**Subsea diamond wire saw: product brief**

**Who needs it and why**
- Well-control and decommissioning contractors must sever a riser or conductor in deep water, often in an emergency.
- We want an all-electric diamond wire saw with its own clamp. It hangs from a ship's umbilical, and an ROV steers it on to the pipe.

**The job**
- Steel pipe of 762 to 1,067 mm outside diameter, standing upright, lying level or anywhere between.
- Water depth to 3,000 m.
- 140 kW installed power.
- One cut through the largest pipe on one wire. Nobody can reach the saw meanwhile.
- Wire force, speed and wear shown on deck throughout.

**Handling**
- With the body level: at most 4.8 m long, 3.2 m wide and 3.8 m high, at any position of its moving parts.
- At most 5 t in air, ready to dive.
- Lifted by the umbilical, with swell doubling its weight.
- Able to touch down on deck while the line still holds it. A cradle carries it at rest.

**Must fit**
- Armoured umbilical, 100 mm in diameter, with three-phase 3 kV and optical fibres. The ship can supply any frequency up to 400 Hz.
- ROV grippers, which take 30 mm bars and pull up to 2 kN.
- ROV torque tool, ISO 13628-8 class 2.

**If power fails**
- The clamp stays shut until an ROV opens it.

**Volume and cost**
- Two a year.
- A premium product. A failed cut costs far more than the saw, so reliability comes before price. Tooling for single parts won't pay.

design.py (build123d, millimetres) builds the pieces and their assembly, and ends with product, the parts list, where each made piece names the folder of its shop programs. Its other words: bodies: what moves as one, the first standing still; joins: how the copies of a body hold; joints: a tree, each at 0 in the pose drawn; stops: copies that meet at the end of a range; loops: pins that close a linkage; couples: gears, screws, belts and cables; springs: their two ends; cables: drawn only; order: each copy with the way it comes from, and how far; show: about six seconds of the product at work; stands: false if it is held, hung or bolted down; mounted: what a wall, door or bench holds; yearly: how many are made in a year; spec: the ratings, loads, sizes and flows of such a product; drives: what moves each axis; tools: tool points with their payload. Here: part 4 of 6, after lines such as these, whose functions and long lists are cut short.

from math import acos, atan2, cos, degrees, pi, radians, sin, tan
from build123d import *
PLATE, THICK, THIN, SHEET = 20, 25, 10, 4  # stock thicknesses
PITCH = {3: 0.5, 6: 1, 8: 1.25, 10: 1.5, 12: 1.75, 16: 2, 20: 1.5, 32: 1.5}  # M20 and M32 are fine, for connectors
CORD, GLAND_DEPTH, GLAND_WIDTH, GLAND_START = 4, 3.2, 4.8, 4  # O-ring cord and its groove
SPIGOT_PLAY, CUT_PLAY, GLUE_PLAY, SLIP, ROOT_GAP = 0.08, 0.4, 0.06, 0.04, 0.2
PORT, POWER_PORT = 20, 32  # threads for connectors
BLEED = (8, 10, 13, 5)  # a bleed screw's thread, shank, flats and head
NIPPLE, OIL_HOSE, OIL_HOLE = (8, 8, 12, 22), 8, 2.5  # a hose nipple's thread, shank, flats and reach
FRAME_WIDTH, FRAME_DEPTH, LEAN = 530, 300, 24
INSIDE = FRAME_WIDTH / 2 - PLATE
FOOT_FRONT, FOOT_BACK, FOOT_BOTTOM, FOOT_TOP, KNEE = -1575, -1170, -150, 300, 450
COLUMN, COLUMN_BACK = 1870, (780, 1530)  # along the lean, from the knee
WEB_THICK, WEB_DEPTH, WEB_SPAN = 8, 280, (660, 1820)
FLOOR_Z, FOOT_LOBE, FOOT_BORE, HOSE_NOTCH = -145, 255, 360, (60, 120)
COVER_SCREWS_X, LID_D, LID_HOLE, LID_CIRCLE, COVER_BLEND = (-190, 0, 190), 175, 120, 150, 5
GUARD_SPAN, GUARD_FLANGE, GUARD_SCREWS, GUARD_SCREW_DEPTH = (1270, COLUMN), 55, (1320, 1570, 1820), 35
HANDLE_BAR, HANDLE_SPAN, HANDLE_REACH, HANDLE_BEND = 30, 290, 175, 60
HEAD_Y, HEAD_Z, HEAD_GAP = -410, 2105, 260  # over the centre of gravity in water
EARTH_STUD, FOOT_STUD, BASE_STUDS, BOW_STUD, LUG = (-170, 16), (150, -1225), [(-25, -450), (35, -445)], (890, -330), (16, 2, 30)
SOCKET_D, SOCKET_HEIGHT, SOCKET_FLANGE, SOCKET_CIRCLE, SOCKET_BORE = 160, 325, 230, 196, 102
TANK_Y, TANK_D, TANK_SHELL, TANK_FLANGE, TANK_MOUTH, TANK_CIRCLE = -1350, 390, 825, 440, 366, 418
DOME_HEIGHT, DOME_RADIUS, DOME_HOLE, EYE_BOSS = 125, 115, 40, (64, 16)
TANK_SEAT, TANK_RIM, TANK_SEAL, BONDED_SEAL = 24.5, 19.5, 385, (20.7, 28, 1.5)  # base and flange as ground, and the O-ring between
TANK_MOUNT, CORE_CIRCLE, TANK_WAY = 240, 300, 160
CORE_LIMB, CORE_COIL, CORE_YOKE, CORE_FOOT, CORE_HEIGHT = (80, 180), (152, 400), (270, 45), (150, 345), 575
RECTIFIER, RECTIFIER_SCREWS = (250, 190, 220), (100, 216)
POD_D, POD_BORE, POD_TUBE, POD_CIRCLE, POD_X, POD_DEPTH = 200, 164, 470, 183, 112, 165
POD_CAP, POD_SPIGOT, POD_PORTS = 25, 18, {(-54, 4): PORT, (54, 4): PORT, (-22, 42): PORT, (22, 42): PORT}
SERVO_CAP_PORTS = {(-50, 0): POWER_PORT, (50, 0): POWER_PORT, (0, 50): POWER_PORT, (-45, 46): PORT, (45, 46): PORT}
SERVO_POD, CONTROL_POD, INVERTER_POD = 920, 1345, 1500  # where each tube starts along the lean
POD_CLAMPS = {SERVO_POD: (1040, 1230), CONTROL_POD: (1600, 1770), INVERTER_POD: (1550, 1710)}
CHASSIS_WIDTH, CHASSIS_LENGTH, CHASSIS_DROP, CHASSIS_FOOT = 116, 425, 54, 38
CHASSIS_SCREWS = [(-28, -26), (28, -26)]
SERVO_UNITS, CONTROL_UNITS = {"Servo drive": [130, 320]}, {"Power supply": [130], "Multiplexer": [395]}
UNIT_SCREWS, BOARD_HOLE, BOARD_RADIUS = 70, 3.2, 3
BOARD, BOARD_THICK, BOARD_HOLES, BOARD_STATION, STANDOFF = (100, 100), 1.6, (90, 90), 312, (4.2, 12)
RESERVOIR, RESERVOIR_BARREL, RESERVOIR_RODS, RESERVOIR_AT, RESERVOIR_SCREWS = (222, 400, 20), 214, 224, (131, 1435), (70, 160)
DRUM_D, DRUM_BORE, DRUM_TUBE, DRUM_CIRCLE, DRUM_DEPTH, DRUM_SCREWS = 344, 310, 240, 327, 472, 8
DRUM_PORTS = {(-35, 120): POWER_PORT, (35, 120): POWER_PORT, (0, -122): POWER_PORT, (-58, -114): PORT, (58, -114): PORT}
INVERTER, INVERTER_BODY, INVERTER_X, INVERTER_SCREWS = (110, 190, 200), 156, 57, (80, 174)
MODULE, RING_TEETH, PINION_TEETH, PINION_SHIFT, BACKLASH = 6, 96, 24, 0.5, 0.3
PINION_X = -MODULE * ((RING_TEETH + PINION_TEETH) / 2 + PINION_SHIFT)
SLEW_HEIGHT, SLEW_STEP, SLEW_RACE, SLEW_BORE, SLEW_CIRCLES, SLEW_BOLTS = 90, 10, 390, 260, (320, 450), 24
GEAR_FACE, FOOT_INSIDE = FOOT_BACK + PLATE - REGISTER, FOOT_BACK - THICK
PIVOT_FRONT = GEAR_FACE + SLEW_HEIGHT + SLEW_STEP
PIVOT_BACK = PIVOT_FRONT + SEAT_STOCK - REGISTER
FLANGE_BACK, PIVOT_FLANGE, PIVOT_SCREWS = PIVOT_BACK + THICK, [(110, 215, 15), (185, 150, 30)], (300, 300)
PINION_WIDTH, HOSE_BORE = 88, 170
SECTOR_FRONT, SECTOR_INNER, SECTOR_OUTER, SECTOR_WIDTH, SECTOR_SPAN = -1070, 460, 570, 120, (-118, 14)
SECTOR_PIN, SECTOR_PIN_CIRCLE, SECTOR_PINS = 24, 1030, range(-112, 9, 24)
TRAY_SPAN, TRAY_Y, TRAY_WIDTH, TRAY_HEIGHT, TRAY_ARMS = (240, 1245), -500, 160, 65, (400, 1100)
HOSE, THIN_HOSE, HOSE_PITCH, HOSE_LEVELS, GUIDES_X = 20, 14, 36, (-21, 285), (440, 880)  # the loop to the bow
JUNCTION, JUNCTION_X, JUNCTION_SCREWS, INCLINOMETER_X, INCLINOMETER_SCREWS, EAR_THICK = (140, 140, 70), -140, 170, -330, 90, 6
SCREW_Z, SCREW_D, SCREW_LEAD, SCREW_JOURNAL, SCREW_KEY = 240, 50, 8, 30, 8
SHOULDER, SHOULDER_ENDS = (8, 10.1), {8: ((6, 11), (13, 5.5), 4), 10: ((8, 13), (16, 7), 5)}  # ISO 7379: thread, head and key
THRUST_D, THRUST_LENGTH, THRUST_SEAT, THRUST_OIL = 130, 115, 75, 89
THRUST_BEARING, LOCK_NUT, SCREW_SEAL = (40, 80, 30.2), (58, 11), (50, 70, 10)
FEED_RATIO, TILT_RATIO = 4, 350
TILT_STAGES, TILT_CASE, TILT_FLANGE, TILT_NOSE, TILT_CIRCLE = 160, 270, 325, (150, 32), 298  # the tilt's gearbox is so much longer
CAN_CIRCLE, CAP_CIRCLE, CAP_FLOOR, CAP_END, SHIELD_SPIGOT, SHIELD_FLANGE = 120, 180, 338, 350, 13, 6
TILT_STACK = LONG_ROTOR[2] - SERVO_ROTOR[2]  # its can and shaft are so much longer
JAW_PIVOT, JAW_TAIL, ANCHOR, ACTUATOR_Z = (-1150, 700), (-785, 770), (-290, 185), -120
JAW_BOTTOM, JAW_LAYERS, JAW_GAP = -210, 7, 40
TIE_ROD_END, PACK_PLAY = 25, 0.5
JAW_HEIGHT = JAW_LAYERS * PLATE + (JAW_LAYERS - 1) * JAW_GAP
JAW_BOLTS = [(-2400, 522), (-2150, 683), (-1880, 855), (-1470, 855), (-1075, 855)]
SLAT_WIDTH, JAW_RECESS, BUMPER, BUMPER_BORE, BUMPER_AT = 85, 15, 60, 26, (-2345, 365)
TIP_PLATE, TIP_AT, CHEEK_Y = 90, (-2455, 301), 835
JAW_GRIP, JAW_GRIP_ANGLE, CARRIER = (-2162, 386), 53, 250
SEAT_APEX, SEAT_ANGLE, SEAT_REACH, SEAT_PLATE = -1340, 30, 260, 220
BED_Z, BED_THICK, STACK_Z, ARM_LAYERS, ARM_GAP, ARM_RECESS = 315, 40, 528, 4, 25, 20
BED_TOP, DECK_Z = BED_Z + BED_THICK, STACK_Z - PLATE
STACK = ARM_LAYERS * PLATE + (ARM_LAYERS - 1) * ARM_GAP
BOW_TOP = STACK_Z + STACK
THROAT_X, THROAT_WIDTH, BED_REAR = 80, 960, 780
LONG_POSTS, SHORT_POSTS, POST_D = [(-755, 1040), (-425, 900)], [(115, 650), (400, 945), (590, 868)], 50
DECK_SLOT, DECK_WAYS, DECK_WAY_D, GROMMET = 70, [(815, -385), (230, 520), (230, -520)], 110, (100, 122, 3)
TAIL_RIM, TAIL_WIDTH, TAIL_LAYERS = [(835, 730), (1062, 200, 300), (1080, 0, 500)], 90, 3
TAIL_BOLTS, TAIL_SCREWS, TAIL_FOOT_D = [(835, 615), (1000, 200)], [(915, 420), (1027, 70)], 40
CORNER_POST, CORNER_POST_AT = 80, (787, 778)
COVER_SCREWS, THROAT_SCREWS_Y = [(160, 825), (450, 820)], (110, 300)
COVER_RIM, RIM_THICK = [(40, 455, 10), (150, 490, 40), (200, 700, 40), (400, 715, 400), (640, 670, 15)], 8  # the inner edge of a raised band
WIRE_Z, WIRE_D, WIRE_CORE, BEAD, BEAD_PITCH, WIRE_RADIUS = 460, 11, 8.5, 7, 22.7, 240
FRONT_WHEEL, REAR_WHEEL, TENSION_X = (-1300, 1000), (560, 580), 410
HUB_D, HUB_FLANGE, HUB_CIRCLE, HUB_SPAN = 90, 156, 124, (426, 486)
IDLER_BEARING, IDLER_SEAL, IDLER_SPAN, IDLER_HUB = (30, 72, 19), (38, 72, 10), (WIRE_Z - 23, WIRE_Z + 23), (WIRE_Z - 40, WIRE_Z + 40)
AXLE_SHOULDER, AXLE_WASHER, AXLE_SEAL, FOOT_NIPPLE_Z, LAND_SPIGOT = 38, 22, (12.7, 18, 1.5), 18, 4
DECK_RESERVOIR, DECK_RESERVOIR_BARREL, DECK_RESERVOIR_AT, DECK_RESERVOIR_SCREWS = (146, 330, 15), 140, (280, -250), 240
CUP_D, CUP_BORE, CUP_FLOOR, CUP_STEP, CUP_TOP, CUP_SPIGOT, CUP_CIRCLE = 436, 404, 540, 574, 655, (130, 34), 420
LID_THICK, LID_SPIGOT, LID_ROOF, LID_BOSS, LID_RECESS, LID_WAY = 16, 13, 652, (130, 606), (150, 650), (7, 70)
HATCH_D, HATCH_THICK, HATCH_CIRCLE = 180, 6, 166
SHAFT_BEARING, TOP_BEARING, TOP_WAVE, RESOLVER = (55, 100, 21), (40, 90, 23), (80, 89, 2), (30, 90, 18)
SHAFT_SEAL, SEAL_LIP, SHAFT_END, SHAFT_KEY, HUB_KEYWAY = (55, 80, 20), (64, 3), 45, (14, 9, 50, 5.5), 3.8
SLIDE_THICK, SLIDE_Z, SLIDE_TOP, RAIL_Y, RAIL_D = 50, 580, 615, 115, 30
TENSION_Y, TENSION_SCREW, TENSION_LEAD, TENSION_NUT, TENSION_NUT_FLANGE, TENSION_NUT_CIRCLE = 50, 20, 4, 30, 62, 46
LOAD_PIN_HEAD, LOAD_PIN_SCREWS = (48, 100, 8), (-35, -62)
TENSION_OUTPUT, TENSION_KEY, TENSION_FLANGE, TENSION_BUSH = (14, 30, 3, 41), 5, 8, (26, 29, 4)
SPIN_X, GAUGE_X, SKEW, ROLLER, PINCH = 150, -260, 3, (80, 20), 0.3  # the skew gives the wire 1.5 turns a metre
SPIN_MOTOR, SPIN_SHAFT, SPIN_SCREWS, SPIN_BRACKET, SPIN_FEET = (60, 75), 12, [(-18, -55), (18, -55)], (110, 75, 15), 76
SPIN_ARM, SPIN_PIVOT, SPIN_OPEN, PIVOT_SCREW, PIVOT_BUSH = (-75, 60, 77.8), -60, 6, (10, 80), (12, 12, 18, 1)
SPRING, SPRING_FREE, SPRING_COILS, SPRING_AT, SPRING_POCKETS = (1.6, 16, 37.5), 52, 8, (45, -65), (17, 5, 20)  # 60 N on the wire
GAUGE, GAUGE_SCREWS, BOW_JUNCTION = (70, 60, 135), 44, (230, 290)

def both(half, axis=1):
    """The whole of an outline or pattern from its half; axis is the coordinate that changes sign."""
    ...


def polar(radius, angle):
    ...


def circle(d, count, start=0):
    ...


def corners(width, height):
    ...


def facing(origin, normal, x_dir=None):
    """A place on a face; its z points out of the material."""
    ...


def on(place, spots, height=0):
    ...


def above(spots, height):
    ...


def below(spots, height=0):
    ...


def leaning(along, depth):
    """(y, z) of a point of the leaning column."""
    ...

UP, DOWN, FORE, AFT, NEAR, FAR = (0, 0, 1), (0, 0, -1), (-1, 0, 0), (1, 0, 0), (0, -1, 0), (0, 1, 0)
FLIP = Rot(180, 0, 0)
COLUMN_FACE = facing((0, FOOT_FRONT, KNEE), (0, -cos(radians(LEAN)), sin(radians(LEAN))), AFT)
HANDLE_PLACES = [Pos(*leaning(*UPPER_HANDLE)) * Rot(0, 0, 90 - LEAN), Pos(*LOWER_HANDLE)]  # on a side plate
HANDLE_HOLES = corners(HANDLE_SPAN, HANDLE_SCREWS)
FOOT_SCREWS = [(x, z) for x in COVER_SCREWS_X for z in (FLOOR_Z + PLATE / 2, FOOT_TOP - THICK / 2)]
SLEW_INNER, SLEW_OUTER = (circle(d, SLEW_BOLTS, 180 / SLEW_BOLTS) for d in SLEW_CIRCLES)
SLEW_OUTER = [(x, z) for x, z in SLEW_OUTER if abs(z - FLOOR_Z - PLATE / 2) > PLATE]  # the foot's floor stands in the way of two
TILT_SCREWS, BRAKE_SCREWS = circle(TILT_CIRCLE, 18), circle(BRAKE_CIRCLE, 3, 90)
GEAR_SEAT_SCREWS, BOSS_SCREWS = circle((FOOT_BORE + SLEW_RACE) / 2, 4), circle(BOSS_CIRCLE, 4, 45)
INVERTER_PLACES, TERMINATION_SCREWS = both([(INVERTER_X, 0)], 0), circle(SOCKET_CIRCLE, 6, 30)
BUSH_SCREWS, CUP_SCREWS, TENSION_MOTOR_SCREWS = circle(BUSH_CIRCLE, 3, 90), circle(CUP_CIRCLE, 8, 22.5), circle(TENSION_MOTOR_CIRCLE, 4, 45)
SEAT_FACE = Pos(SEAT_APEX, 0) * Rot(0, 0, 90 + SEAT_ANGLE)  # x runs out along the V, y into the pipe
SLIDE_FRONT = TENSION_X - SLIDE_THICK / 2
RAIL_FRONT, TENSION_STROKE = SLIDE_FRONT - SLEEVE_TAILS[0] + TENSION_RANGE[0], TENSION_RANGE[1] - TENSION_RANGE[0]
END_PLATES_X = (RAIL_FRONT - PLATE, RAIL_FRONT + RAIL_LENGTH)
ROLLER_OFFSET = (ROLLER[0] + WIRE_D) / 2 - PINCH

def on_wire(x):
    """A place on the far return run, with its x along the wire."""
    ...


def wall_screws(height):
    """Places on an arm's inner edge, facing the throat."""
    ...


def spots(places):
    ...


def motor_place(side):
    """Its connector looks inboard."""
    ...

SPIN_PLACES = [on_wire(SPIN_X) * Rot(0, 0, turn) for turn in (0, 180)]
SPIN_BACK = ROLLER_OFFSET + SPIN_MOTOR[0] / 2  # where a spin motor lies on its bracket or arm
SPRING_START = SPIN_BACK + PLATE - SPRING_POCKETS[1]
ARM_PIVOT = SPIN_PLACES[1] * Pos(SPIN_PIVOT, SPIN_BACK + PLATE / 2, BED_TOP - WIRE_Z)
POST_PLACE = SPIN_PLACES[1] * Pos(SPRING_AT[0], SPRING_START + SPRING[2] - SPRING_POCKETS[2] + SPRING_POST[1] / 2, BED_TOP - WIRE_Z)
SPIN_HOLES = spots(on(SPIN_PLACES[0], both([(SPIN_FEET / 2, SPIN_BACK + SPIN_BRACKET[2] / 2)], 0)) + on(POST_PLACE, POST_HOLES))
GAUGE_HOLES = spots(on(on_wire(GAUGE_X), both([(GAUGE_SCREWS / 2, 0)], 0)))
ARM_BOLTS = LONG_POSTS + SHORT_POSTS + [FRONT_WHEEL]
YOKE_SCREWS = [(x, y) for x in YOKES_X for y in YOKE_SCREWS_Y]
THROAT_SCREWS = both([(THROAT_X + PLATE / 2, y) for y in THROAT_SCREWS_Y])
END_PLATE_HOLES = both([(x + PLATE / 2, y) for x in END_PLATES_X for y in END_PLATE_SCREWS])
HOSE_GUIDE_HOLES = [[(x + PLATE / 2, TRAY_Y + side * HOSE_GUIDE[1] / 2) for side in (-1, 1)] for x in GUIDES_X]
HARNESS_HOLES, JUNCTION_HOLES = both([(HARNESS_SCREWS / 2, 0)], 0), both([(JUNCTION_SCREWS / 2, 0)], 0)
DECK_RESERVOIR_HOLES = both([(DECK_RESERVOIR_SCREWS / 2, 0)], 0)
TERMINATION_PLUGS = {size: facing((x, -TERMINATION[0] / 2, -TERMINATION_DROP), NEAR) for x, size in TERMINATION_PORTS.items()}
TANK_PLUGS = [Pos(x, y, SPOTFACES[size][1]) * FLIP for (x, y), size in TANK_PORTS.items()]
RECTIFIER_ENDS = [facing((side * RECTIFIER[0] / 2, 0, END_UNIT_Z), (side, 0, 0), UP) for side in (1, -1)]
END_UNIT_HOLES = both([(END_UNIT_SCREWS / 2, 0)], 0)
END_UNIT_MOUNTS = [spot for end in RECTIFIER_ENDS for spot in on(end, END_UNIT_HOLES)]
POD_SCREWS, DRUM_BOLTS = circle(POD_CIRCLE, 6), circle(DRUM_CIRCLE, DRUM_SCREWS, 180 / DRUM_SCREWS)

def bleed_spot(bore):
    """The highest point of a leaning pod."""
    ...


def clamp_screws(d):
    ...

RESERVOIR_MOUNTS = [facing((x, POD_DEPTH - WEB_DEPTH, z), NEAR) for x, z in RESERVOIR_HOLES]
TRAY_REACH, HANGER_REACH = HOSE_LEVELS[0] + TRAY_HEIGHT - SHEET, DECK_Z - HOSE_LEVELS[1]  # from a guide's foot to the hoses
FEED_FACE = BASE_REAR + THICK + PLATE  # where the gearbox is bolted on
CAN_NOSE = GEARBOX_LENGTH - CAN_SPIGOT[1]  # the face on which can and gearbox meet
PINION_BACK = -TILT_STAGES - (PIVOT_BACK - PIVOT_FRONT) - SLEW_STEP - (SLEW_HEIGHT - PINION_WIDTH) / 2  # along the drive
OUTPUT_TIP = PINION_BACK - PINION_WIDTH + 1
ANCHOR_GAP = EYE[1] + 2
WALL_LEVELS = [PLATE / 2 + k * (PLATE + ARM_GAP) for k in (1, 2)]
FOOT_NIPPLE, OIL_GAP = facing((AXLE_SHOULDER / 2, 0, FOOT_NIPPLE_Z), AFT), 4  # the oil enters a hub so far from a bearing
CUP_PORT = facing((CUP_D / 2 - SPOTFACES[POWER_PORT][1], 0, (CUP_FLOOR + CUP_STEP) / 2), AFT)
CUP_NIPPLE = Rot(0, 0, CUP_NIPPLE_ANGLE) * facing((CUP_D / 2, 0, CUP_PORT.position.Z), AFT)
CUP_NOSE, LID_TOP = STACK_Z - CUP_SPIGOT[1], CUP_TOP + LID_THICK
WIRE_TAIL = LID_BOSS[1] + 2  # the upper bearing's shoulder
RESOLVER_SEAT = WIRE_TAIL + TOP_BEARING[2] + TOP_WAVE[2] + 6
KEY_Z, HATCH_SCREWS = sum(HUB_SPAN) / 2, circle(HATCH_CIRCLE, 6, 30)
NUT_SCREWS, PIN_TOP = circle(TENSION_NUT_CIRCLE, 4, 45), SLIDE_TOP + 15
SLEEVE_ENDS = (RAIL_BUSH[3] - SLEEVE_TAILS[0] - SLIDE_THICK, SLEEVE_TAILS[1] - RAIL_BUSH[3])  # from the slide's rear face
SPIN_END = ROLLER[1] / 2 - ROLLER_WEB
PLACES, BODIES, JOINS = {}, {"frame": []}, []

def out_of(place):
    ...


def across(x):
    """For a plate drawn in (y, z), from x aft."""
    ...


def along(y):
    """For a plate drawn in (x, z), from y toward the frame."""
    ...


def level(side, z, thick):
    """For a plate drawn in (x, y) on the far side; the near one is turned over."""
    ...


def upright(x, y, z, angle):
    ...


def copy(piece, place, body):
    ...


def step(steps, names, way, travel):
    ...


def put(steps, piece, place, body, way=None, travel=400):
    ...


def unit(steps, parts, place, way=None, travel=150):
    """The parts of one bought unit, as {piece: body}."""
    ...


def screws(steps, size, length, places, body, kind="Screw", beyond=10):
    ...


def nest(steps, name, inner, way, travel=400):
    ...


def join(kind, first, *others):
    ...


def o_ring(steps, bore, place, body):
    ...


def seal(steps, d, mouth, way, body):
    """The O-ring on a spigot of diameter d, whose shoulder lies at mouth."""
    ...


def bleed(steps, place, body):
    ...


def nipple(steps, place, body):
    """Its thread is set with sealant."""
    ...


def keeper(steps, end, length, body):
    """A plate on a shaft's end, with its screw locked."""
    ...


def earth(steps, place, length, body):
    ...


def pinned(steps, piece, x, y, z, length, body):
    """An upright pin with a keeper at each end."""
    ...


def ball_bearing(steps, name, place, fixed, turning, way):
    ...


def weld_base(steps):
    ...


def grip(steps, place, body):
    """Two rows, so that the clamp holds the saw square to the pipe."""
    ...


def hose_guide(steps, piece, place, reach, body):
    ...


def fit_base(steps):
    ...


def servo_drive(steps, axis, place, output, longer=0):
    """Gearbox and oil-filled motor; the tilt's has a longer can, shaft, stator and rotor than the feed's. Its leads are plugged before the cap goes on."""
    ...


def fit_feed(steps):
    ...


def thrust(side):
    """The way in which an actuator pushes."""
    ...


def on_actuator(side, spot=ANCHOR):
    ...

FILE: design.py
def fit_jaw(steps, side, name):
    jaw, body, outward, top = [], f"{name} jaw", (0, side, 0), JAW_BOTTOM + JAW_HEIGHT
    sided = lambda spot, z: (spot[0], side * spot[1], z)
    case, rod = (on_actuator(side, spot) for spot in (ANCHOR, JAW_TAIL))
    step(steps, [copy("Actuator", case, f"{name} actuator"), copy("Actuator rod", rod, f"{name} rod")], thrust(side), 160)
    pinned(steps, "Anchor pin", *sided(ANCHOR, ACTUATOR_Z - ANCHOR_GAP / 2 - PLATE), ANCHOR_GAP + 2 * PLATE, "base")

    face = upright(*sided(JAW_GRIP, JAW_BOTTOM + JAW_HEIGHT / 2), -side * JAW_GRIP_ANGLE) * Pos(0, 0, -THICK)
    edge = lambda y: along(side * y + THIN / 2) * Pos(0, JAW_BOTTOM + PLATE)
    lower = put(jaw, "Jaw plate", level(side, JAW_BOTTOM, PLATE), body, UP)
    webs = [put(jaw, piece, place, body, UP) for piece, place in (("Grip carrier", face * Pos(0, 0, -PLATE)), ("Jaw tip", edge(TIP_AT[1]) * Pos(TIP_AT[0], 0)))]
    join("weld", lower, *webs, put(jaw, "Jaw cheek", edge(CHEEK_Y), body, UP))
    join("weld", put(jaw, "Jaw plate", level(side, top - PLATE, PLATE), body, UP), *webs)
    bolts, bumper, pack = [(x, side * y) for x, y in JAW_BOLTS + [BUMPER_AT]], [], []
    for piece in ("Jaw bumper", "Jaw pillar"):
        put(bumper, piece, Pos(*bolts[-1], JAW_BOTTOM + PLATE), body)
    nest(jaw, f"{name} bumper", bumper, outward, 700)
    for k in range(JAW_LAYERS - 1):
        z, last = JAW_BOTTOM + PLATE + k * (PLATE + JAW_GAP), k == JAW_LAYERS - 2
        put(pack, "Jaw infill" if last else "Jaw spacer", level(side, z, JAW_GAP - PACK_PLAY * last), body, UP, 100)
        if not last:
            put(pack, "Jaw slat", level(side, z + JAW_GAP, PLATE), body, UP, 100)
    step(pack, [copy("Jaw pillar", place, body) for place in above(bolts[:-1], JAW_BOTTOM + PLATE)], UP, JAW_HEIGHT)
    nest(jaw, f"{name} pack", pack, outward, 700)
    step(jaw, [copy("Tie rod", place, body) for place in above(bolts, JAW_BOTTOM)], UP, JAW_HEIGHT + 50)
    for places in (below(bolts, JAW_BOTTOM), above(bolts, top)):
        step(jaw, [copy("Jaw nut", place, body) for place in places], out_of(places[0]), 40)
    grip(jaw, face, body)
    nest(steps, body, jaw, outward, 800)
    for spot in (JAW_PIVOT, JAW_TAIL):
        pinned(steps, "Jaw pin", *sided(spot, JAW_BOTTOM), JAW_HEIGHT, body)


def wheel(steps, place, body):
    put(steps, "Wheel half", place * Pos(0, 0, WIRE_Z - PLATE), body, UP)
    put(steps, "Wheel liner", place * Pos(0, 0, WIRE_Z), body, UP)
    put(steps, "Wheel half", place * Pos(0, 0, WIRE_Z + PLATE) * FLIP, body, UP)
    screws(steps, 10, 50, on(place, circle(HUB_CIRCLE, 6), WIRE_Z + PLATE), body)


def idler(place, body, carrier):
    steps, (bottom, top), width = [], IDLER_SPAN, IDLER_BEARING[2]
    hub = put(steps, "Idler hub", place, body)
    lower = ball_bearing(steps, "Idler bearing", place * Pos(0, 0, bottom), body, carrier, DOWN)
    put(steps, "Bearing sleeve", place * Pos(0, 0, bottom + width), carrier)
    upper = ball_bearing(steps, "Idler bearing", place * Pos(0, 0, top - width), body, carrier, UP)
    seals = [put(steps, "Idler seal", place * Pos(0, 0, z), body, way, 30) for z, way in ((IDLER_HUB[0], DOWN), (IDLER_HUB[1] - IDLER_SEAL[2], UP))]
    join("press", hub, lower[0], upper[0], *seals)
    wheel(steps, place, body)
    return steps


def wire_motor(steps, side, body):
    """The cup is warmed, so that the roller bearing drops in with the rotor."""
    motor, rotor_steps, lid_steps, cover_steps, wheel_steps = [], [], [], [], []
    place = motor_place(side)
    lift = lambda z: place * Pos(0, 0, z)
    cup = put(motor, "Motor cup", place, "bow")
    put(motor, "Power connector", place * CUP_PORT, "bow", travel=40)
    nipple(motor, place * CUP_NIPPLE, "bow")
    join("press", cup, put(motor, "Shaft seal", lift(CUP_NOSE + SEAL_LIP[1]), "bow"))
    join("glue", cup, put(motor, "Wire stator", lift(CUP_STEP), "bow"))
    shaft = put(rotor_steps, "Motor shaft", place, body)
    hub = put(rotor_steps, "Rotor hub", lift(CUP_STEP), body)
    join("glue", hub, put(rotor_steps, "Wire rotor", lift(CUP_STEP), body))
    lower = ball_bearing(rotor_steps, "Shaft bearing", lift(CUP_FLOOR - SHAFT_BEARING[2]), "bow", body, DOWN)
    upper = ball_bearing(rotor_steps, "Top bearing", lift(WIRE_TAIL), "bow", body, UP)
    join("press", shaft, hub, lower[1], upper[1])
    join("press", cup, lower[0])
    nest(motor, f"{body} rotor", rotor_steps, UP)
    lid = put(lid_steps, "Motor lid", place, "bow")
    seal(lid_steps, CUP_BORE, lift(CUP_TOP), -1, "bow")
    put(lid_steps, "Top wave washer", lift(WIRE_TAIL + TOP_BEARING[2]), "bow", DOWN, 40)
    nest(motor, f"{body} lid", lid_steps, UP)
    screws(motor, 8, 35, on(place, CUP_SCREWS, LID_TOP), "bow")
    for seat, half in zip((lid, shaft), unit(motor, {"Resolver stator": "bow", "Resolver rotor": body}, lift(RESOLVER_SEAT))):
        join("glue", seat, half)
    put(cover_steps, "Resolver cover", place, "bow")
    seal(cover_steps, LID_RECESS[0], lift(LID_TOP), -1, "bow")
    nest(motor, f"{body} cover", cover_steps, UP)
    screws(motor, 6, 16, on(place, HATCH_SCREWS, LID_TOP + HATCH_THICK), "bow", "Button screw")
    bleed(motor, lift(LID_TOP + HATCH_THICK), "bow")
    for turn in (0, 180):
        put(motor, "Shaft key", place * Rot(0, 0, turn) * facing((SHAFT_END / 2 - SHAFT_KEY[3], 0, KEY_Z), AFT, FAR), body, travel=30)
    nest(steps, f"{body} motor", motor, UP)
    screws(steps, 8, 40, [place * spot for spot in below(CUP_SCREWS, DECK_Z)], "bow")
    put(wheel_steps, "Drive hub", place, body)
    wheel(wheel_steps, place, body)
    nest(steps, body, wheel_steps, DOWN)
    keeper(steps, lift(HUB_SPAN[0]) * FLIP, 35, body)


def tensioner(steps):
    built, head, body, rear = [], [], "tension slide", SLIDE_FRONT + SLIDE_THICK
    line = lambda x, y, way=AFT: facing((x, y, SLIDE_Z), way, FAR)
    slide = put(built, "Tension slide", across(SLIDE_FRONT), body)
    for y in (RAIL_Y, -RAIL_Y):
        guide = []
        sleeve = put(guide, "Rail sleeve", line(rear, y), body)
        join("press", sleeve, *[put(guide, "Rail bush", line(rear + end, y, way), body, travel=50) for end, way in zip(SLEEVE_ENDS, (FORE, AFT))])
        nest(built, f"rail sleeve at {y}", guide, AFT)
        join("press", slide, sleeve)
        put(built, "Tension rail", line(RAIL_FRONT, y), "bow")
    front = []
    join("press", put(front, "End plate", across(END_PLATES_X[0]), "bow"), put(front, "Tension bush", line(RAIL_FRONT, TENSION_Y), "bow"))
    nest(built, "tension front", front, FORE)
    screws(built, 10, 35, [line(END_PLATES_X[0], y, FORE) for y in (RAIL_Y, -RAIL_Y)], "bow")
    nut, motor = line(rear, TENSION_Y), line(END_PLATES_X[1] + PLATE, TENSION_Y)
    step(built, [copy("Tension screw", motor, "tension screw"), copy("Tension nut", nut, body)], AFT, 500)
    screws(built, 6, 25, on(nut, NUT_SCREWS, TENSION_FLANGE), body)
    put(head, "End plate", across(END_PLATES_X[1]), "bow")
    unit(head, {"Tension motor": "bow", "Tension output": "tension screw"}, motor)
    screws(head, 6, 30, on(line(END_PLATES_X[1], TENSION_Y, FORE), TENSION_MOTOR_SCREWS), "bow")
    nest(built, "tension drive", head, AFT)
    screws(built, 10, 35, [line(END_PLATES_X[1] + PLATE, y) for y in (RAIL_Y, -RAIL_Y)], "bow")
    nest(steps, "tensioner", built, UP)
    screws(steps, 8, 35, below(END_PLATE_HOLES, DECK_Z), "bow")
    axle = Pos(TENSION_X, 0)
    put(steps, "Load pin", axle, body)
    screws(steps, 8, 25, on(axle, [(0, y) for y in LOAD_PIN_SCREWS], SLIDE_TOP + LOAD_PIN_HEAD[2]), body)
    nest(steps, "tension wheel", idler(axle, "tension wheel", body), DOWN)
    end = axle * Pos(0, 0, IDLER_SPAN[0]) * FLIP
    put(steps, "Axle washer", axle * Pos(0, 0, IDLER_SPAN[0] - AXLE_WASHER), body, DOWN, 40)
    put(steps, "Axle seal", end * Pos(0, 0, AXLE_WASHER), body, travel=20)
    screws(steps, 12, 45, [end * Pos(0, 0, AXLE_WASHER + AXLE_SEAL[2])], body)


def spin_roller(steps, place, carrier, thick, body):
    """The motor and its roller, on a bracket or arm of that thickness."""
    tilted = skewed(place)
    unit(steps, {"Spin motor": carrier, "Spin shaft": body}, tilted, out_of(place * along(0)))
    screws(steps, 6, thick + 10, [tilted * facing((x, SPIN_MOTOR[0] / 2 + thick, z), FAR) for x, z in SPIN_SCREWS], carrier)
    unit(steps, {"Spin hub": body, "Spin roller": body}, tilted, travel=60)
    screws(steps, 6, 12, [tilted * Pos(0, 0, ROLLER[1] / 2)], body, "Button screw")


def fit_spin(steps):
    fixed, sprung, (outer, inner) = [], [], SPIN_PLACES
    put(fixed, "Spin bracket", outer * along(SPIN_BACK + SPIN_BRACKET[2]), "bow")
    spin_roller(fixed, outer, "bow", SPIN_BRACKET[2], "outer spin roller")
    nest(steps, "outer spin roller", fixed, UP)
    arm = put(sprung, "Spin arm", inner * along(SPIN_BACK + PLATE), "spin arm")
    for end in (Pos(0, 0, PIVOT_BUSH[3]) * FLIP, Pos(0, 0, PIVOT_BUSH[3] + SPIN_ARM[2])):
        join("press", arm, put(sprung, "Pivot bush", ARM_PIVOT * end, "spin arm", travel=30))
    spin_roller(sprung, inner, "spin arm", PLATE, "inner spin roller")
    nest(steps, "spin arm", sprung, UP)
    put(steps, "Pivot screw", ARM_PIVOT, "bow", travel=110)
    put(steps, "Spin spring", SPRING_PLACE, "bow", travel=20)
    put(steps, "Spring post", POST_PLACE, "bow", out_of(SPRING_PLACE), 30)
    screws(steps, 8, 55, below(SPIN_HOLES, BED_Z), "bow")


def skewed(place):
    return place * Pos(0, ROLLER_OFFSET) * Rot(0, SKEW, 0)


def sleeves(steps, bolts, z):
    step(steps, [copy("Spacer sleeve", place, "bow") for place in above(bolts, z)], UP, 2 * ARM_GAP)


def fit_bow(steps):
    for side in (1, -1):
        put(steps, "Bed", level(side, BED_Z, BED_THICK), "bow", UP)
    screws(steps, 16, 70, above(both(YOKE_SCREWS), BED_TOP), "bow")
    for piece, places in (("Long post", LONG_POSTS), ("Short post", SHORT_POSTS)):
        step(steps, [copy(piece, place, "bow") for place in above(both(places), BED_TOP)], UP, 100)
    screws(steps, 16, 70, below(both(LONG_POSTS + SHORT_POSTS), BED_Z), "bow")
    fit_spin(steps)
    put(steps, "Wear gauge", on_wire(GAUGE_X) * Pos(0, 0, BED_TOP - WIRE_Z), "bow")
    screws(steps, 8, 60, below(GAUGE_HOLES, BED_Z), "bow")
    for side, name in SIDES:
        foot, place = [], Pos(FRONT_WHEEL[0], side * FRONT_WHEEL[1])
        put(foot, "Axle foot", place * Pos(0, 0, BED_TOP), "bow")
        o_ring(foot, 12, place * Pos(0, 0, BED_TOP + GLAND_WIDTH / 2), "bow")
        nipple(foot, place * Pos(0, 0, BED_TOP) * FOOT_NIPPLE, "bow")
        nest(steps, f"{name} axle foot", foot, UP)
        nest(steps, f"{name} front wheel", idler(place, f"{name} front wheel", "bow"), UP)
        put(steps, "Axle", place, "bow")
        screws(steps, 12, 140, [place * Pos(0, 0, BED_Z) * FLIP], "bow")

    deck = []
    put(deck, "Motor deck", Pos(0, 0, DECK_Z), "bow")
    step(deck, [copy("Grommet", place, "bow") for place in above(DECK_WAYS, DECK_Z)], UP, 40)
    earth(deck, BOW_EARTH, 20, "bow")
    put(deck, "Throat wall", Pos(0, 0, STACK_Z) * across(THROAT_X), "bow", UP)
    screws(deck, 8, 35, below(THROAT_SCREWS, DECK_Z), "bow")
    step(deck, [copy("Corner post", place, "bow") for place in above(both([CORNER_POST_AT]), STACK_Z)], UP, 100)
    screws(deck, 16, 50, below(both([CORNER_POST_AT]), DECK_Z), "bow")
    put(deck, "Junction box", Pos(*BOW_JUNCTION, STACK_Z), "bow")
    screws(deck, 8, 20, on(Pos(*BOW_JUNCTION), JUNCTION_HOLES, STACK_Z + EAR_THICK), "bow")
    put(deck, "Deck compensator", DECK_RESERVOIR_PLACE, "bow")
    screws(deck, 8, 35, [DECK_RESERVOIR_PLACE * spot for spot in below(DECK_RESERVOIR_HOLES, -PLATE)], "bow")
    hose_guide(deck, "Hose hanger", Pos(0, TRAY_Y, DECK_Z) * FLIP * across(GUIDES_X[1]), HANGER_REACH, "bow")
    screws(deck, 8, 30, above(HOSE_GUIDE_HOLES[1], STACK_Z), "bow")
    tensioner(deck)
    for side, name in SIDES:
        wire_motor(deck, side, f"{name} drive wheel")
    nest(steps, "deck", deck, UP)

    pitch = PLATE + ARM_GAP
    for side, _ in SIDES:
        for k in range(ARM_LAYERS):
            if k:
                put(steps, "Arm spacer", level(side, STACK_Z + k * pitch - ARM_GAP, ARM_GAP), "bow", UP)
                sleeves(steps, [(x, side * y) for x, y in ARM_BOLTS], STACK_Z + k * pitch - ARM_GAP)
            put(steps, "Arm plate", level(side, STACK_Z + k * pitch, PLATE), "bow", UP)
        wall = level(side, STACK_Z, STACK)
        put(steps, "Arm wall", wall, "bow", (0, -side, 0), 100)
        for pair in zip(*[wall_screws(z) for z in WALL_LEVELS]):
            screws(steps, 8, 20, [wall * place * Pos(0, 0, SHEET) for place in pair], "bow", "Button screw")
    screws(steps, 16, 180, above(both(LONG_POSTS + [FRONT_WHEEL]), BOW_TOP), "bow")
    screws(steps, 16, 200, above(both(SHORT_POSTS), BOW_TOP), "bow")
    step(steps, [copy("Tail foot", place, "bow") for place in above(both(TAIL_BOLTS), STACK_Z)], UP, 200)
    for k in range(1, TAIL_LAYERS + 1):
        if k > 1:
            put(steps, "Tail spacer", Pos(0, 0, STACK_Z + k * pitch - ARM_GAP), "bow")
            sleeves(steps, both(TAIL_BOLTS), STACK_Z + k * pitch - ARM_GAP)
        put(steps, "Tail plate", Pos(0, 0, STACK_Z + k * pitch), "bow")
    screws(steps, 12, 170, above(both(TAIL_BOLTS), BOW_TOP), "bow")
    steps.append({"put": [copy("Diamond wire", Pos(0, 0, WIRE_Z), "bow")], "in_place": "threaded"})
    put(steps, "Top cover", Pos(0, 0, BOW_TOP), "bow")
    screws(steps, 8, 20, above(both(TAIL_SCREWS) + THROAT_SCREWS, BOW_TOP + SHEET), "bow", "Button screw")
    for place in (Pos(0, 0, BOW_TOP + SHEET), Pos(0, 0, BOW_TOP + SHEET + RIM_THICK) * FLIP):
        put(steps, "Cover rim", place, "bow", UP)
    screws(steps, 8, 25, above(both(COVER_SCREWS), BOW_TOP + SHEET + RIM_THICK), "bow", "Button screw")


def fit_tilt(steps):
    """The sector is welded to the ends of the milled plate's spokes, 265 from its seat."""
    sector, back = [], SECTOR_FRONT + SECTOR_WIDTH
    plate = put(sector, "Pivot plate", along(PIVOT_BACK), "base")
    rim = put(sector, "Sector rim", along(back), "base", FAR)
    cheeks = [put(sector, "Sector cheek", along(y), "base", way) for y, way in ((SECTOR_FRONT + THIN, NEAR), (back, FAR))]
    join("weld", rim, plate, *cheeks)
    for place in on(along(back + 6), [polar(SECTOR_PIN_CIRCLE / 2, angle) for angle in SECTOR_PINS]):
        join("weld", put(sector, "Sector pin", place, "base"), *cheeks)
    nest(steps, "sector", sector, NEAR)
    screws(steps, 16, 50, [along(FLANGE_BACK) * spot for spot in below(corners(*PIVOT_SCREWS))], "base")
    servo_drive(steps, "Tilt", TILT_DRIVE, "pinion", TILT_STACK)
    screws(steps, 12, 45, on(TILT_DRIVE, TILT_SCREWS, PLATE - TILT_STAGES), "base", beyond=TILT_STAGES + TILT_STACK + CAP_END)
    front = TILT_DRIVE * Pos(0, 0, PINION_BACK - PINION_WIDTH)
    put(steps, "Pinion", front, "pinion", NEAR)
    keeper(steps, front * FLIP, 40, "pinion")
    step(steps, [copy("Slew gear", along(PIVOT_FRONT - SLEW_STEP), "frame"), copy("Slew race", along(PIVOT_FRONT), "base")], NEAR, 200)
    # Both rings' screws are A4-80, drawn to 65 kN on bare faces: a lift at 2 g puts 28 kN on the worst one
    screws(steps, 16, 140, on(along(PIVOT_FRONT), SLEW_INNER, SLEW_HEIGHT), "base")


def in_column(x, station, depth):
    """Z runs up the column, Y out of its front."""
    return COLUMN_FACE * Pos(x, station, -depth) * Rot(-90, 0, 180)


def pod_ports(start):
    return [POD_PLACES[start] * spot for spot in below(CAPS[start][1], -POD_CAP)]


def clamp_places(start):
    """Their Y points away from the web."""
    return [POD_PLACES[start] * Pos(0, 0, station - start - PLATE) * Rot(0, 0, 180 * (start == INVERTER_POD)) for station in POD_CLAMPS[start]]


def off_web(start):
    return out_of(clamp_places(start)[0] * facing((0, 0, 0), FAR))


def on_chassis(station):
    """A place on the chassis, in the pod; its x runs along the pod."""
    return facing((0, SHEET - CHASSIS_DROP, POD_SPIGOT + station), FAR, UP)


def open_pod(start, bore):
    steps, bottom, (cap, _, connectors) = [], POD_PLACES[start], CAPS[start]
    put(steps, cap, bottom, "frame")
    seal(steps, bore, bottom, 1, "frame")
    step(steps, [copy(piece, spot, "frame") for piece, spot in zip(connectors, pod_ports(start))], out_of(bottom * FLIP), 40)
    return steps


def close_pod(steps, built, start, kind, d, bore, length, bolts):
    upper, bottom = [], POD_PLACES[start]
    top = bottom * Pos(0, 0, length) * Rot(0, 180, 0)
    tube = put(built, f"{kind} tube", bottom, "frame", travel=500)
    put(upper, f"{kind} lid", top, "frame")
    seal(upper, bore, top, 1, "frame")
    nest(built, f"lid at {start}", upper, out_of(bottom))
    for end in (bottom, top):
        screws(built, 8, 40, [end * spot for spot in below(bolts, -POD_CAP)], "frame")
    bleed(built, top * below([bleed_spot(bore)], -POD_CAP)[0], "frame")
    nest(steps, f"pod at {start}", built, off_web(start))
    for place in clamp_places(start):
        join("clamp", tube, put(steps, f"{kind} clamp", place, "frame", off_web(start)))
        screws(steps, 8, 65, [place * spot for spot in clamp_screws(d)], "frame")


def fit_pod(steps, start, units):
    built, bottom = open_pod(start, POD_BORE), POD_PLACES[start]
    deck = lambda station: bottom * on_chassis(station)
    sheet = put(built, "Pod chassis", bottom * facing((CHASSIS_WIDTH / 2, 0, POD_SPIGOT), FORE, UP), "frame", out_of(bottom))
    screws(built, 6, 16, on(bottom, CHASSIS_SCREWS, POD_SPIGOT + SHEET), "frame", "Button screw")
    if start == CONTROL_POD:
        board = deck(BOARD_STATION) * Pos(0, 0, STANDOFF[1] - SHEET)
        join("press", sheet, *step(built, [copy("Standoff", place, "frame") for place in on(board, corners(*BOARD_HOLES), -STANDOFF[1])], out_of(board * FLIP),
                                   20))
        put(built, "Controller board", board, "frame")
        screws(built, 3, 8, on(board, corners(*BOARD_HOLES), BOARD_THICK), "frame")
    for piece, stations in units.items():
        for station in stations:
            put(built, piece, deck(station), "frame")
            screws(built, 6, 12, [deck(station) * spot for spot in below(both([(0, UNIT_SCREWS / 2)]), -SHEET)], "frame", "Button screw")
    close_pod(steps, built, start, "Pod", POD_D, POD_BORE, POD_TUBE, POD_SCREWS)


def fit_inverters(steps):
    built = open_pod(INVERTER_POD, DRUM_BORE)
    for place in on(POD_PLACES[INVERTER_POD], INVERTER_PLACES, POD_SPIGOT):
        put(built, "Wire inverter", place, "frame")
        screws(built, 6, 20, on(place, corners(*INVERTER_SCREWS), THIN), "frame")
    close_pod(steps, built, INVERTER_POD, "Inverter", DRUM_D, DRUM_BORE, DRUM_TUBE, DRUM_BOLTS)

def fit_tank(steps):
    built, bell, lift = [], [], lambda z: TANK * Pos(0, 0, z)
    top = TANK_SEAT + TANK_RIM + TANK_SHELL + ROOT_GAP + DOME_HEIGHT
    put(built, "Tank base", TANK, "frame")
    step(built, [copy(piece, TANK * spot, "frame") for piece, spot in zip(("Supply connector", "Power connector", "Connector", "Connector"), TANK_PLUGS)], DOWN, 40)
    put(built, "Water probe", lift(TANK_SEAT), "frame", travel=30)
    put(built, "Transformer", lift(TANK_SEAT), "frame")
    screws(built, 10, 20, on(lift(TANK_SEAT), circle(CORE_CIRCLE, 3, 90), THIN), "frame")
    put(built, "Rectifier", lift(TANK_SEAT + CORE_HEIGHT), "frame")
    screws(built, 8, 20, on(lift(TANK_SEAT + CORE_HEIGHT), corners(*RECTIFIER_SCREWS), EAR_THICK), "frame")
    for piece, end in zip(("Brake resistor", "Insulation monitor"), RECTIFIER_ENDS):
        put(built, piece, lift(TANK_SEAT + CORE_HEIGHT) * end, "frame", travel=60)
        screws(built, 6, 20, on(lift(TANK_SEAT + CORE_HEIGHT) * end, END_UNIT_HOLES, EAR_THICK), "frame")
    o_ring(built, TANK_SEAL - CORD, lift(TANK_SEAT - GLAND_DEPTH / 2), "frame")
    flange = put(bell, "Tank flange", lift(TANK_SEAT), "frame")
    shell = put(bell, "Tank shell", lift(TANK_SEAT + TANK_RIM), "frame")
    dome = put(bell, "Tank dome", lift(top) * FLIP, "frame", UP)
    join("weld", shell, flange, dome)
    join("weld", dome, put(bell, "Eye boss", lift(top), "frame"))
    put(bell, "Bonded seal", lift(top + EYE_BOSS[1]), "frame")
    put(bell, "Eye bolt", lift(top + EYE_BOSS[1] + BONDED_SEAL[2]), "frame")  # its hole vents the tank while it is filled
    nest(built, "tank bell", bell, UP, 900)
    screws(built, 8, 40, on(lift(TANK_SEAT), circle(TANK_CIRCLE, 12, 15), TANK_RIM), "frame")
    steps += [{"group": "tank", "steps": built}, {"put": ["@tank"], "path": [[0, 0, 50], [0, -600, 0]]}]
    screws(steps, 10, 35, [TANK * spot for spot in below(circle(TANK_MOUNT, 4, 45), -THICK)], "frame")


def build_frame():
    steps = []
    new = lambda piece, place, way=None: put(steps, piece, place, "frame", way, 600)
    first = new("Frame side", across(-FRAME_WIDTH / 2))
    web = new("Frame web", COLUMN_FACE * Pos(0, 0, -WEB_DEPTH - WEB_THICK), AFT)
    back = new("Foot back", along(FOOT_BACK), AFT)
    top, floor = new("Foot top", Pos(0, 0, FOOT_TOP - THICK), AFT), new("Foot floor", Pos(0, 0, FLOOR_Z), AFT)
    cheeks = [new("Head cheek", along(y), AFT) for y in (HEAD_Y - HEAD_GAP / 2, HEAD_Y + HEAD_GAP / 2 + PLATE)]
    head = new("Head plate", HEAD, AFT)
    join("weld", head, *cheeks)
    join("weld", back, top, floor)
    for start, piece in zip(POD_CLAMPS, ("Pod saddle", "Pod saddle", "Inverter saddle")):
        join("weld", web, *[new(piece, place, off_web(start)) for place in clamp_places(start)])
    for side in (first, new("Frame side", across(INSIDE))):
        join("weld", side, web, back, top, floor, head, *cheeks)
    new("Gear seat", along(FOOT_BACK + PLATE), FAR)
    screws(steps, 6, 40, on(along(FOOT_INSIDE), GEAR_SEAT_SCREWS), "frame")
    new("Umbilical socket", HEAD * Pos(0, 0, THICK))
    screws(steps, 16, 50, on(HEAD, circle(SOCKET_CIRCLE, 6), 2 * THICK), "frame")
    steps.append({"put": [copy("Armour cone", HEAD * Pos(0, 0, THICK), "frame")], "in_place": "poured"})
    put(steps, "Termination box", HEAD, "frame", DOWN, 60)
    screws(steps, 10, 25, [HEAD * spot for spot in below(TERMINATION_SCREWS, -THIN)], "frame")
    for size, piece in ((POWER_PORT, "Supply connector"), (PORT, "Fibre connector")):
        put(steps, piece, HEAD * TERMINATION_PLUGS[size], "frame", travel=20)
    for place in (EARTH_PLACE, FOOT_EARTH):
        earth(steps, place, 20, "frame")
    fit_pod(steps, SERVO_POD, SERVO_UNITS)
    fit_pod(steps, CONTROL_POD, CONTROL_UNITS)
    new("Frame compensator", RESERVOIR_PLACE, out_of(COLUMN_FACE))
    screws(steps, 8, 20, [RESERVOIR_PLACE * spot * Pos(0, 0, WEB_THICK) for spot in RESERVOIR_MOUNTS], "frame")
    fit_inverters(steps)
    fit_tank(steps)
    new("Guard", COLUMN_FACE * Pos(0, COLUMN) * Rot(90, 0, 0), out_of(COLUMN_FACE))
    for side in (1, -1):
        screws(steps, 8, 20, [facing((side * (FRAME_WIDTH / 2 + SHEET), *leaning(s, GUARD_SCREW_DEPTH)), (side, 0, 0)) for s in GUARD_SCREWS], "frame",
               "Button screw")
        for k, spot in enumerate(HANDLE_PLACES):
            handle, place = [], across(side * FRAME_WIDTH / 2) * spot * Rot(90 - 90 * side, 0, 0)
            bar = put(handle, "Handle", place * Pos(0, 0, THIN), "frame")
            join("weld", bar, *[put(handle, "Handle foot", foot, "frame", (-side, 0, 0)) for foot in on(place, both([(HANDLE_SPAN / 2, 0)], 0))])
            nest(steps, f"handle {side} {k}", handle, (side, 0, 0))
            screws(steps, 8, 25, on(place, HANDLE_HOLES, THIN), "frame")
    return steps


def close_foot(steps):
    screws(steps, 16, 70, on(along(FOOT_INSIDE), SLEW_OUTER), "frame")
    put(steps, "Foot cover", along(FOOT_FRONT + THIN), "frame")
    screws(steps, 8, 25, on(along(FOOT_FRONT), FOOT_SCREWS), "frame", "Button screw")
    put(steps, "Foot lid", along(FOOT_FRONT), "frame")
    screws(steps, 6, 12, on(along(FOOT_FRONT), circle(LID_CIRCLE, 4, 45), SHEET), "frame", "Button screw")


SIDES = ((-1, "near"), (1, "far"))
SEATS = [upright(x, side * y, JAW_BOTTOM + JAW_HEIGHT / 2, 180 + side * SEAT_ANGLE)
         for x, y in spots(on(SEAT_FACE, [(SEAT_REACH, -THICK)])) for side in (1, -1)]
HEAD, TANK, RESERVOIR_PLACE = Pos(0, HEAD_Y, HEAD_Z), Pos(0, TANK_Y, FOOT_TOP), in_column(*RESERVOIR_AT, POD_DEPTH)
POD_PLACES = {start: in_column(x, start, depth)
              for start, x, depth in ((SERVO_POD, POD_X, POD_DEPTH), (CONTROL_POD, -POD_X, POD_DEPTH), (INVERTER_POD, 0, DRUM_DEPTH))}
SPRING_PLACE = SPIN_PLACES[1] * facing((SPRING_AT[0], SPRING_START, SPRING_AT[1]), FAR)
EARTH_PLACE = HEAD * Pos(*EARTH_STUD) * FLIP
FOOT_EARTH, BOW_EARTH = facing((*FOOT_STUD, FLOOR_Z + PLATE), UP, FORE), facing((*BOW_STUD, DECK_Z), DOWN, NEAR)
BASE_EARTH = [facing((*stud, 0), UP, way) for stud, way in zip(BASE_STUDS, (NEAR, AFT))]
CAPS = {SERVO_POD: ("Servo cap", SERVO_CAP_PORTS, ["Hybrid connector", "Motor connector", "Signal connector", "Connector", "Connector"]),
        CONTROL_POD: ("Pod cap", POD_PORTS, ["Connector", "Connector", "Fibre connector", "Connector"]),
        INVERTER_POD: ("Cold plate", DRUM_PORTS, ["Power connector"] * 3 + ["Connector"] * 2)}
DECK_RESERVOIR_PLACE = Pos(*DECK_RESERVOIR_AT, STACK_Z)
FEED_DRIVE, TILT_DRIVE = facing((FEED_FACE, 0, SCREW_Z), AFT, FAR), facing((PINION_X, PIVOT_BACK + TILT_STAGES, 0), FAR, AFT)

ORDER = []
weld_base(ORDER)
fit_base(ORDER)
fit_tilt(ORDER)
fit_feed(ORDER)
for jaw_side in SIDES:
    fit_jaw(ORDER, *jaw_side)
fit_bow(ORDER)
nest(ORDER, "side frame", build_frame(), NEAR, 1800)
close_foot(ORDER)


def placed(piece, shape):
    return [place * shape for place in PLACES[piece]]


STEEL, STAINLESS, SHAFT_STEEL, HARD_STEEL = "structural steel S355", "stainless steel 316", "alloy steel 42CrMo4", "stainless steel 420"
ALLOY, MARINE_ALLOY, BRONZE, ACETAL = "aluminium 6061-T6", "aluminium 5052-H32", "phosphor bronze", "acetal (POM)"
YELLOW, GREY, LIGHT, DARK, ORANGE = "#d99a14 paint", "#596166 paint", "#9ba3a7 paint", "#2f3b3e paint", "#d5512f paint"
ANODISED, BLACK, SLATE, WHITE = "#2b3436 anodised aluminium", "black plastic", "#3f4447 plastic", "#b9beb8 plastic"

MADE = {
    (STEEL, GREY): ["Frame side", "Frame web", "Foot back", "Foot top", "Foot floor", "Foot cover", "Foot lid", "Head cheek", "Head plate", "Pod saddle",
                    "Inverter saddle", "Umbilical socket", "Spine", "Outrigger", "Outrigger gusset", "Pivot plate", "Sector rim", "Sector cheek", "Sector pin",
                    "Front bulkhead", "Rear bulkhead", "Clamp plate", "Seat plate", "Pivot boss", "Anchor pad", "Anchor lug", "Leg", "Leg shoe", "Leg gusset",
                    "Tray arm", "Compensator plate", "Outrigger flange", "Gear seat"],
    (STEEL, YELLOW): ["Tank base", "Tank flange", "Eye boss", "Jaw plate", "Grip carrier", "Jaw tip", "Jaw cheek"],
    ("mild steel S235", YELLOW): ["Tank shell", "Tank dome"],
    (STAINLESS, LIGHT): ["Guard"],
    (MARINE_ALLOY, LIGHT): ["Hose tray"],
    (STAINLESS, ORANGE): ["Handle", "Handle foot"],
    (STAINLESS, "stainless steel"): ["Guide tube", "Guide plug", "Guide shim", "Thrust ring", "Jaw pillar", "Spacer sleeve", "Keeper", "Idler hub", "Drive hub",
                                     "Axle", "Bearing sleeve", "Axle foot", "Axle washer", "Tension rail", "Rail sleeve", "Motor shaft"],
    ("stainless steel 304", "stainless steel"): ["Spin spring"],
    (SHAFT_STEEL, "steel"): ["Drive shaft", "Long drive shaft", "Rotor hub"],
    (SHAFT_STEEL, "chrome"): ["Jaw pin", "Anchor pin"],
    ("case-hardening steel 16MnCr5", "dark grey steel"): ["Pinion"],
    (HARD_STEEL, "dark grey steel"): ["Grip plate"],
    (MARINE_ALLOY, YELLOW): ["Jaw slat", "Bed", "Arm plate", "Arm wall", "Throat wall", "Tail plate", "Top cover", "Cover rim"],
    (MARINE_ALLOY, DARK): ["Motor deck"],
    (MARINE_ALLOY, "aluminium"): ["Pod chassis"],
    (ALLOY, YELLOW): ["Wheel half", "Corner post"],
    (ALLOY, LIGHT): ["Pod clamp", "Inverter clamp"],
    (ALLOY, ANODISED): ["Pod tube", "Pod cap", "Pod lid", "Inverter tube", "Cold plate", "Inverter lid", "Yoke", "Thrust housing", "Drive can", "End shield",
                        "Drive cap", "Long post", "Short post", "Tail foot", "Motor cup", "Motor lid", "Resolver cover", "Tension slide", "End plate",
                        "Spin bracket", "Spin arm", "Spring post", "Tray guide", "Hose hanger", "Guide cap", "Servo cap", "Long drive can"],
    (BRONZE, "bronze"): ["Jaw bush", "Rail bush", "Screw bush", "Tension bush"],
    (ACETAL, WHITE): ["Front stop", "Rear stop", "Guide bush"],
    (ACETAL, BLACK): ["Jaw bumper"],
    ("HDPE", SLATE): ["Jaw spacer", "Jaw infill", "Arm spacer", "Tail spacer"],
    ("FR4", "green plastic"): ["Controller board"],
}


def female(size, places, depth):
    return [{"male": False, "d": size, "pitch": PITCH[size], "from": list(p.position), "to": list((p * Pos(0, 0, -depth)).position)} for p in places]


def thread(male, size, start, end, pitch=1.5):
    return [{"male": male, "d": size, "pitch": pitch, "from": [0, 0, start], "to": [0, 0, end]}]


def shoulder_thread(d):
    size, reach = SHOULDER_ENDS[d][0]
    return thread(True, size, 0, -reach, PITCH[size])


def bought(name, material, finish, **parts):
    """The parts of one bought item, each as its grams or (grams, threads)."""
    return {piece.replace("_", " "): {"bought": name, "material": material, "finish": finish,
                                      **dict(zip(("grams", "threads"), what if isinstance(what, tuple) else (what,)))}
            for piece, what in parts.items()}


def connector(piece, size, contacts):
    return bought(CONNECTOR_NAME.format(size, contacts), STAINLESS, "stainless steel", **{piece: ({PORT: 180, POWER_PORT: 420}[size], thread(True, size, 0, -15))})


def standard(piece):
    kind, _, size = piece.rpartition(" ")
    name = {"Screw": "ISO4762", "Button screw": "ISO7380", "Set screw": "ISO4026", "O-ring": "ORING"}.get(kind)
    return name and not size.isalpha() and {"bought": f"{name} {size}", **({"material": "rubber NBR"} if kind == "O-ring" else {"material": STAINLESS,
            "finish": "stainless steel"})}


UNIT_THREADS = female(6, below(both([(0, UNIT_SCREWS / 2)])), 12)
GEARBOX_THREADS = female(8, above(circle(CAN_CIRCLE, 4, 45), CAN_NOSE), 22)
ROLLER_NAME = "polyurethane drive roller 80 x 20 on a stainless hub, D-bore 12"
CONNECTOR_NAME = "subsea bulkhead connector M{} x 1.5, {}, with face seal, keyed plug and an oil passage that can be shut"
IN_OIL = "pressure-tolerant {}, for use in oil at 310 bar, pressure-tested"  # film and ceramic capacitors, moulded semiconductors, no hollow parts
BOUGHT = {
    **{piece: standard(piece) for piece in PLACES if standard(piece)},
    "Jaw nut": {"bought": "ISO7040 M16", "material": STAINLESS, "finish": "stainless steel"},
    **bought(f"threaded rod DIN 976 M16 x {JAW_HEIGHT + 2 * TIE_ROD_END}", STAINLESS, "stainless steel",
             Tie_rod=(570, thread(True, 16, -TIE_ROD_END, JAW_HEIGHT + TIE_ROD_END, 2))),
    "Standoff": {"bought": f"STANDOFF M3x{STANDOFF[1]}"},
    "Motor bearing inner": {"bought": "BEARING 6205"},
    "Motor bearing outer": {"bought": "BEARING 6205"},
    **bought("ball bearing 6308", "steel", "steel", Top_bearing_inner=190, Top_bearing_outer=440),
    **bought("ball bearing 6306 C3", "steel", "steel", Idler_bearing_inner=110, Idler_bearing_outer=240),
    **bought("cylindrical roller bearing NJ 211, 55 x 100 x 21", "steel", "steel", Shaft_bearing_inner=200, Shaft_bearing_outer=470),
    **bought("double-row angular-contact bearing 3208", "steel", "steel", Thrust_bearing_inner=200, Thrust_bearing_outer=380),
    **bought("wave washer 44 x 51, free height 3.5, 140 N at 2", "spring steel", "blackened steel", Motor_wave_washer=2),
    **bought("wave washer 80 x 89, free height 4, 250 N at 2", "spring steel", "blackened steel", Top_wave_washer=6),
    **bought(f"sealed slewing bearing with outer gear, module {MODULE}, {RING_TEETH} induction-hardened teeth", "steel", GREY,
             Slew_gear=(98000, female(16, above(SLEW_OUTER, SLEW_HEIGHT), SLEW_HEIGHT)), Slew_race=42000),
    **bought("self-locking shaft nut GUK M40 x 1.5", STAINLESS, "stainless steel", Lock_nut=(100, thread(False, THRUST_BEARING[0], 0, LOCK_NUT[1]))),
    **bought("lead screw Tr50 x 8 with bronze flange nut", STAINLESS, "stainless steel",
             Feed_screw=(32000, thread(True, THRUST_BEARING[0], THRUST_BEARING[2] - THRUST_SEAT - 1, -30)), Feed_nut=2900),
    **bought("lead screw Tr20 x 4 with bronze flange nut", STAINLESS, "stainless steel", Tension_screw=1300, Tension_nut=350),
    **bought(f"oil-filled planetary gearbox {TILT_RATIO}:1, 12 kNm, 20 kNm peak, splined shaft for 180 kN", "steel", DARK,
             Tilt_gearbox=(96000, GEARBOX_THREADS), Tilt_input=400, Tilt_output=(18000, female(16, below([(0, 0)], OUTPUT_TIP), 36))),
    **bought(f"oil-filled planetary gearbox {FEED_RATIO}:1, 400 Nm, hollow shaft", "steel", DARK, Feed_gearbox=(25000, GEARBOX_THREADS), Feed_output=2300,
             Feed_input=400),
    **bought("frameless servo motor 690 V, 2.8 kW, 36 Nm, 54 Nm peak, 750 rpm", "steel", "copper", Servo_stator=5200, Servo_rotor=2700),
    **bought("frameless servo motor 690 V, 2.8 kW, 36 Nm, 54 Nm peak, 750 rpm, long stack", "steel", "copper", Long_servo_stator=5600, Long_servo_rotor=4000),
    **bought("frameless torque motor 690 V, 55 kW, 450 Nm, 1150 rpm", "steel", "copper", Wire_stator=20500, Wire_rotor=7500),
    **bought("frameless resolver, bore 30", "steel", "steel", Resolver_stator=420, Resolver_rotor=150),
    **bought("inductive multi-turn absolute encoder 24 V, 1 W, geared, bore 20, for use in oil at 310 bar", "aluminium", "aluminium", Encoder_stator=160, Encoder_rotor=40),
    **bought("spring-applied oil-immersed brake 24 V, 30 W, 40 Nm", "steel", "blackened steel", Brake=2200, Brake_hub=450),
    **bought("subsea screw actuator 690 V, 3.5 kW, 180 kN, stroke 170, self-locking, with absolute stroke sensor and ROV override ISO 13628-8 class 2",
             STAINLESS, DARK, Actuator=80000, Actuator_rod=14000),
    **bought("subsea gear motor 690 V, 0.4 kW, 22 Nm, 150 rpm, with absolute encoder and thrust bearing", STAINLESS, DARK,
             Tension_motor=(4200, female(6, below(TENSION_MOTOR_SCREWS), 14)), Tension_output=170),
    **bought("subsea brushless motor 690 V, 1.1 kW, 1.5 Nm, 7100 rpm", STAINLESS, DARK, Spin_shaft=(45, female(6, above([(0, 0)], SPIN_END), 12)),
             Spin_motor=(1500, female(6, [facing((x, SPIN_MOTOR[0] / 2, z), FAR) for x, z in SPIN_SCREWS], 14))),
    **bought(ROLLER_NAME, "TPU", "black rubber", Spin_roller=75), **bought(ROLLER_NAME, STAINLESS, "stainless steel", Spin_hub=295),
    **bought("polymer flange bush 10 x 12 x 12", ACETAL, WHITE, Pivot_bush=1),
    **bought("electroplated diamond wire, 11 mm, 44 beads a metre, threaded and closed to a loop by a swaged sleeve", "steel", "#6f7468 plastic",
             Diamond_wire=3600),
    **bought("grooved wire-saw wheel liner, 70 Shore A", "rubber NR", "black rubber", Wheel_liner=1100),
    **bought("double mechanical shaft seal 55 x 80 x 20, silicon carbide faces", STAINLESS, "stainless steel", Shaft_seal=320),
    **bought("rotary shaft seal 38 x 72 x 10, with dirt lip", "rubber NBR", "black rubber", Idler_seal=40),
    **bought("rotary shaft seal 50 x 70 x 10, with dirt lip", "rubber NBR", "black rubber", Screw_seal=30),
    **bought("parallel key DIN 6885 A 14 x 9 x 50", STAINLESS, "stainless steel", Shaft_key=47),
    **bought("parallel key DIN 6885 A 6 x 6 x 25", "steel", "steel", Input_key=7),
    **bought("ring lug M8 for 16 mm2, with captive toothed washer", "copper", "tin", Earth_lug=8),
    **bought("eye bolt DIN 580 M20 x 1.5", STAINLESS, "stainless steel", Eye_bolt=(450, thread(True, 20, 0, -30))),
    **connector("Connector", PORT, "1 kV, 12 contacts of 10 A"),
    **connector("Fibre connector", PORT, "2 single-mode optical contacts"),
    **connector("Power connector", POWER_PORT, "1 kV, 4 contacts of 160 A and 6 for signals"),
    **connector("Supply connector", POWER_PORT, "3.3 kV, 4 contacts of 50 A"),
    **connector("Motor connector", POWER_PORT, "1 kV, 13 contacts of 10 A"),
    **connector("Signal connector", POWER_PORT, "60 V, 26 contacts of 3 A"),
    **connector("Hybrid connector", POWER_PORT, "1 kV, 10 contacts of 5 A and 10 screened ones for signals"),
    **bought("hose nipple M8 for 8 mm hose, with crimp ferrule", STAINLESS, "stainless steel",
             Oil_nipple=(14, thread(True, NIPPLE[0], 0, -NIPPLE[1], PITCH[NIPPLE[0]]))),
    **bought("bonded seal M12, 12.7 x 18 x 1.5, with NBR lip", STAINLESS, "stainless steel", Axle_seal=1.5),
    **bought("bleed screw M8 with captive seal", STAINLESS, "stainless steel", Bleed_screw=(9, thread(True, BLEED[0], 0, -BLEED[1], PITCH[BLEED[0]]))),
    **bought("bonded seal M20, 20.7 x 28 x 1.5, with NBR lip", STAINLESS, "stainless steel", Bonded_seal=3),
    **bought("shoulder screw ISO 7379 8 x 10, M6", STAINLESS, "stainless steel", Shoulder_screw=(11, shoulder_thread(SHOULDER[0]))),
    **bought("shoulder screw ISO 7379 10 x 80, M8", STAINLESS, "stainless steel", Pivot_screw=(63, shoulder_thread(PIVOT_SCREW[0]))),
    **bought("wedge-lock washer pair M16", STAINLESS, "stainless steel", Lock_washer=7),
    **bought("socketing resin", "epoxy resin", "dark grey plastic", Armour_cone=1900),
    **bought("oil-filled umbilical termination box 3.3 kV, with core gland, terminals, fibre splice and bleed valve", STAINLESS, "stainless steel",
             Termination_box=(9000, [t for size, place in TERMINATION_PLUGS.items() for t in female(size, [place], 18)])),
    **bought("half of a split clamp for five 20 mm hoses, with steel sleeves for its screws", "PP", BLACK, Hose_clamp=65),
    **bought("half of a split clamp for one 14 and two 20 mm hoses, with steel sleeves for its screws", "PP", BLACK, Harness_clamp=50),
    **bought("grommet 100 x 110 for 20 mm plate", "rubber NBR", "black rubber", Grommet=65),
    **bought("oil-immersed transformer 3 kV to 690 V, 400 Hz, 160 kVA", "steel", "copper",
             Transformer=(190000, female(8, above(corners(*RECTIFIER_SCREWS), CORE_HEIGHT), 18))),
    **bought(IN_OIL.format("rectifier 690 V, 150 kW, with fuses, precharge, main contactor, auxiliary outlet and brake chopper for 1,100 V"), "aluminium",
             "aluminium", Rectifier=(12500, female(6, END_UNIT_MOUNTS, 18))),
    **bought(IN_OIL.format("open-grid brake resistor 40 ohm, 1 kW, 30 kW peak, with thermal cut-out"), STAINLESS, "stainless steel", Brake_resistor=1500),
    **bought(IN_OIL.format("insulation monitor 24 V, 3 W, for floating AC and DC nets to 1,200 V, with trip contact and 4 to 20 mA output"), "epoxy resin", BLACK,
             Insulation_monitor=800),
    **bought(IN_OIL.format("cold-plate motor inverter 1,000 V, 1,200 V at most, 70 A, 100 A peak"), "aluminium", "aluminium", Wire_inverter=6000),
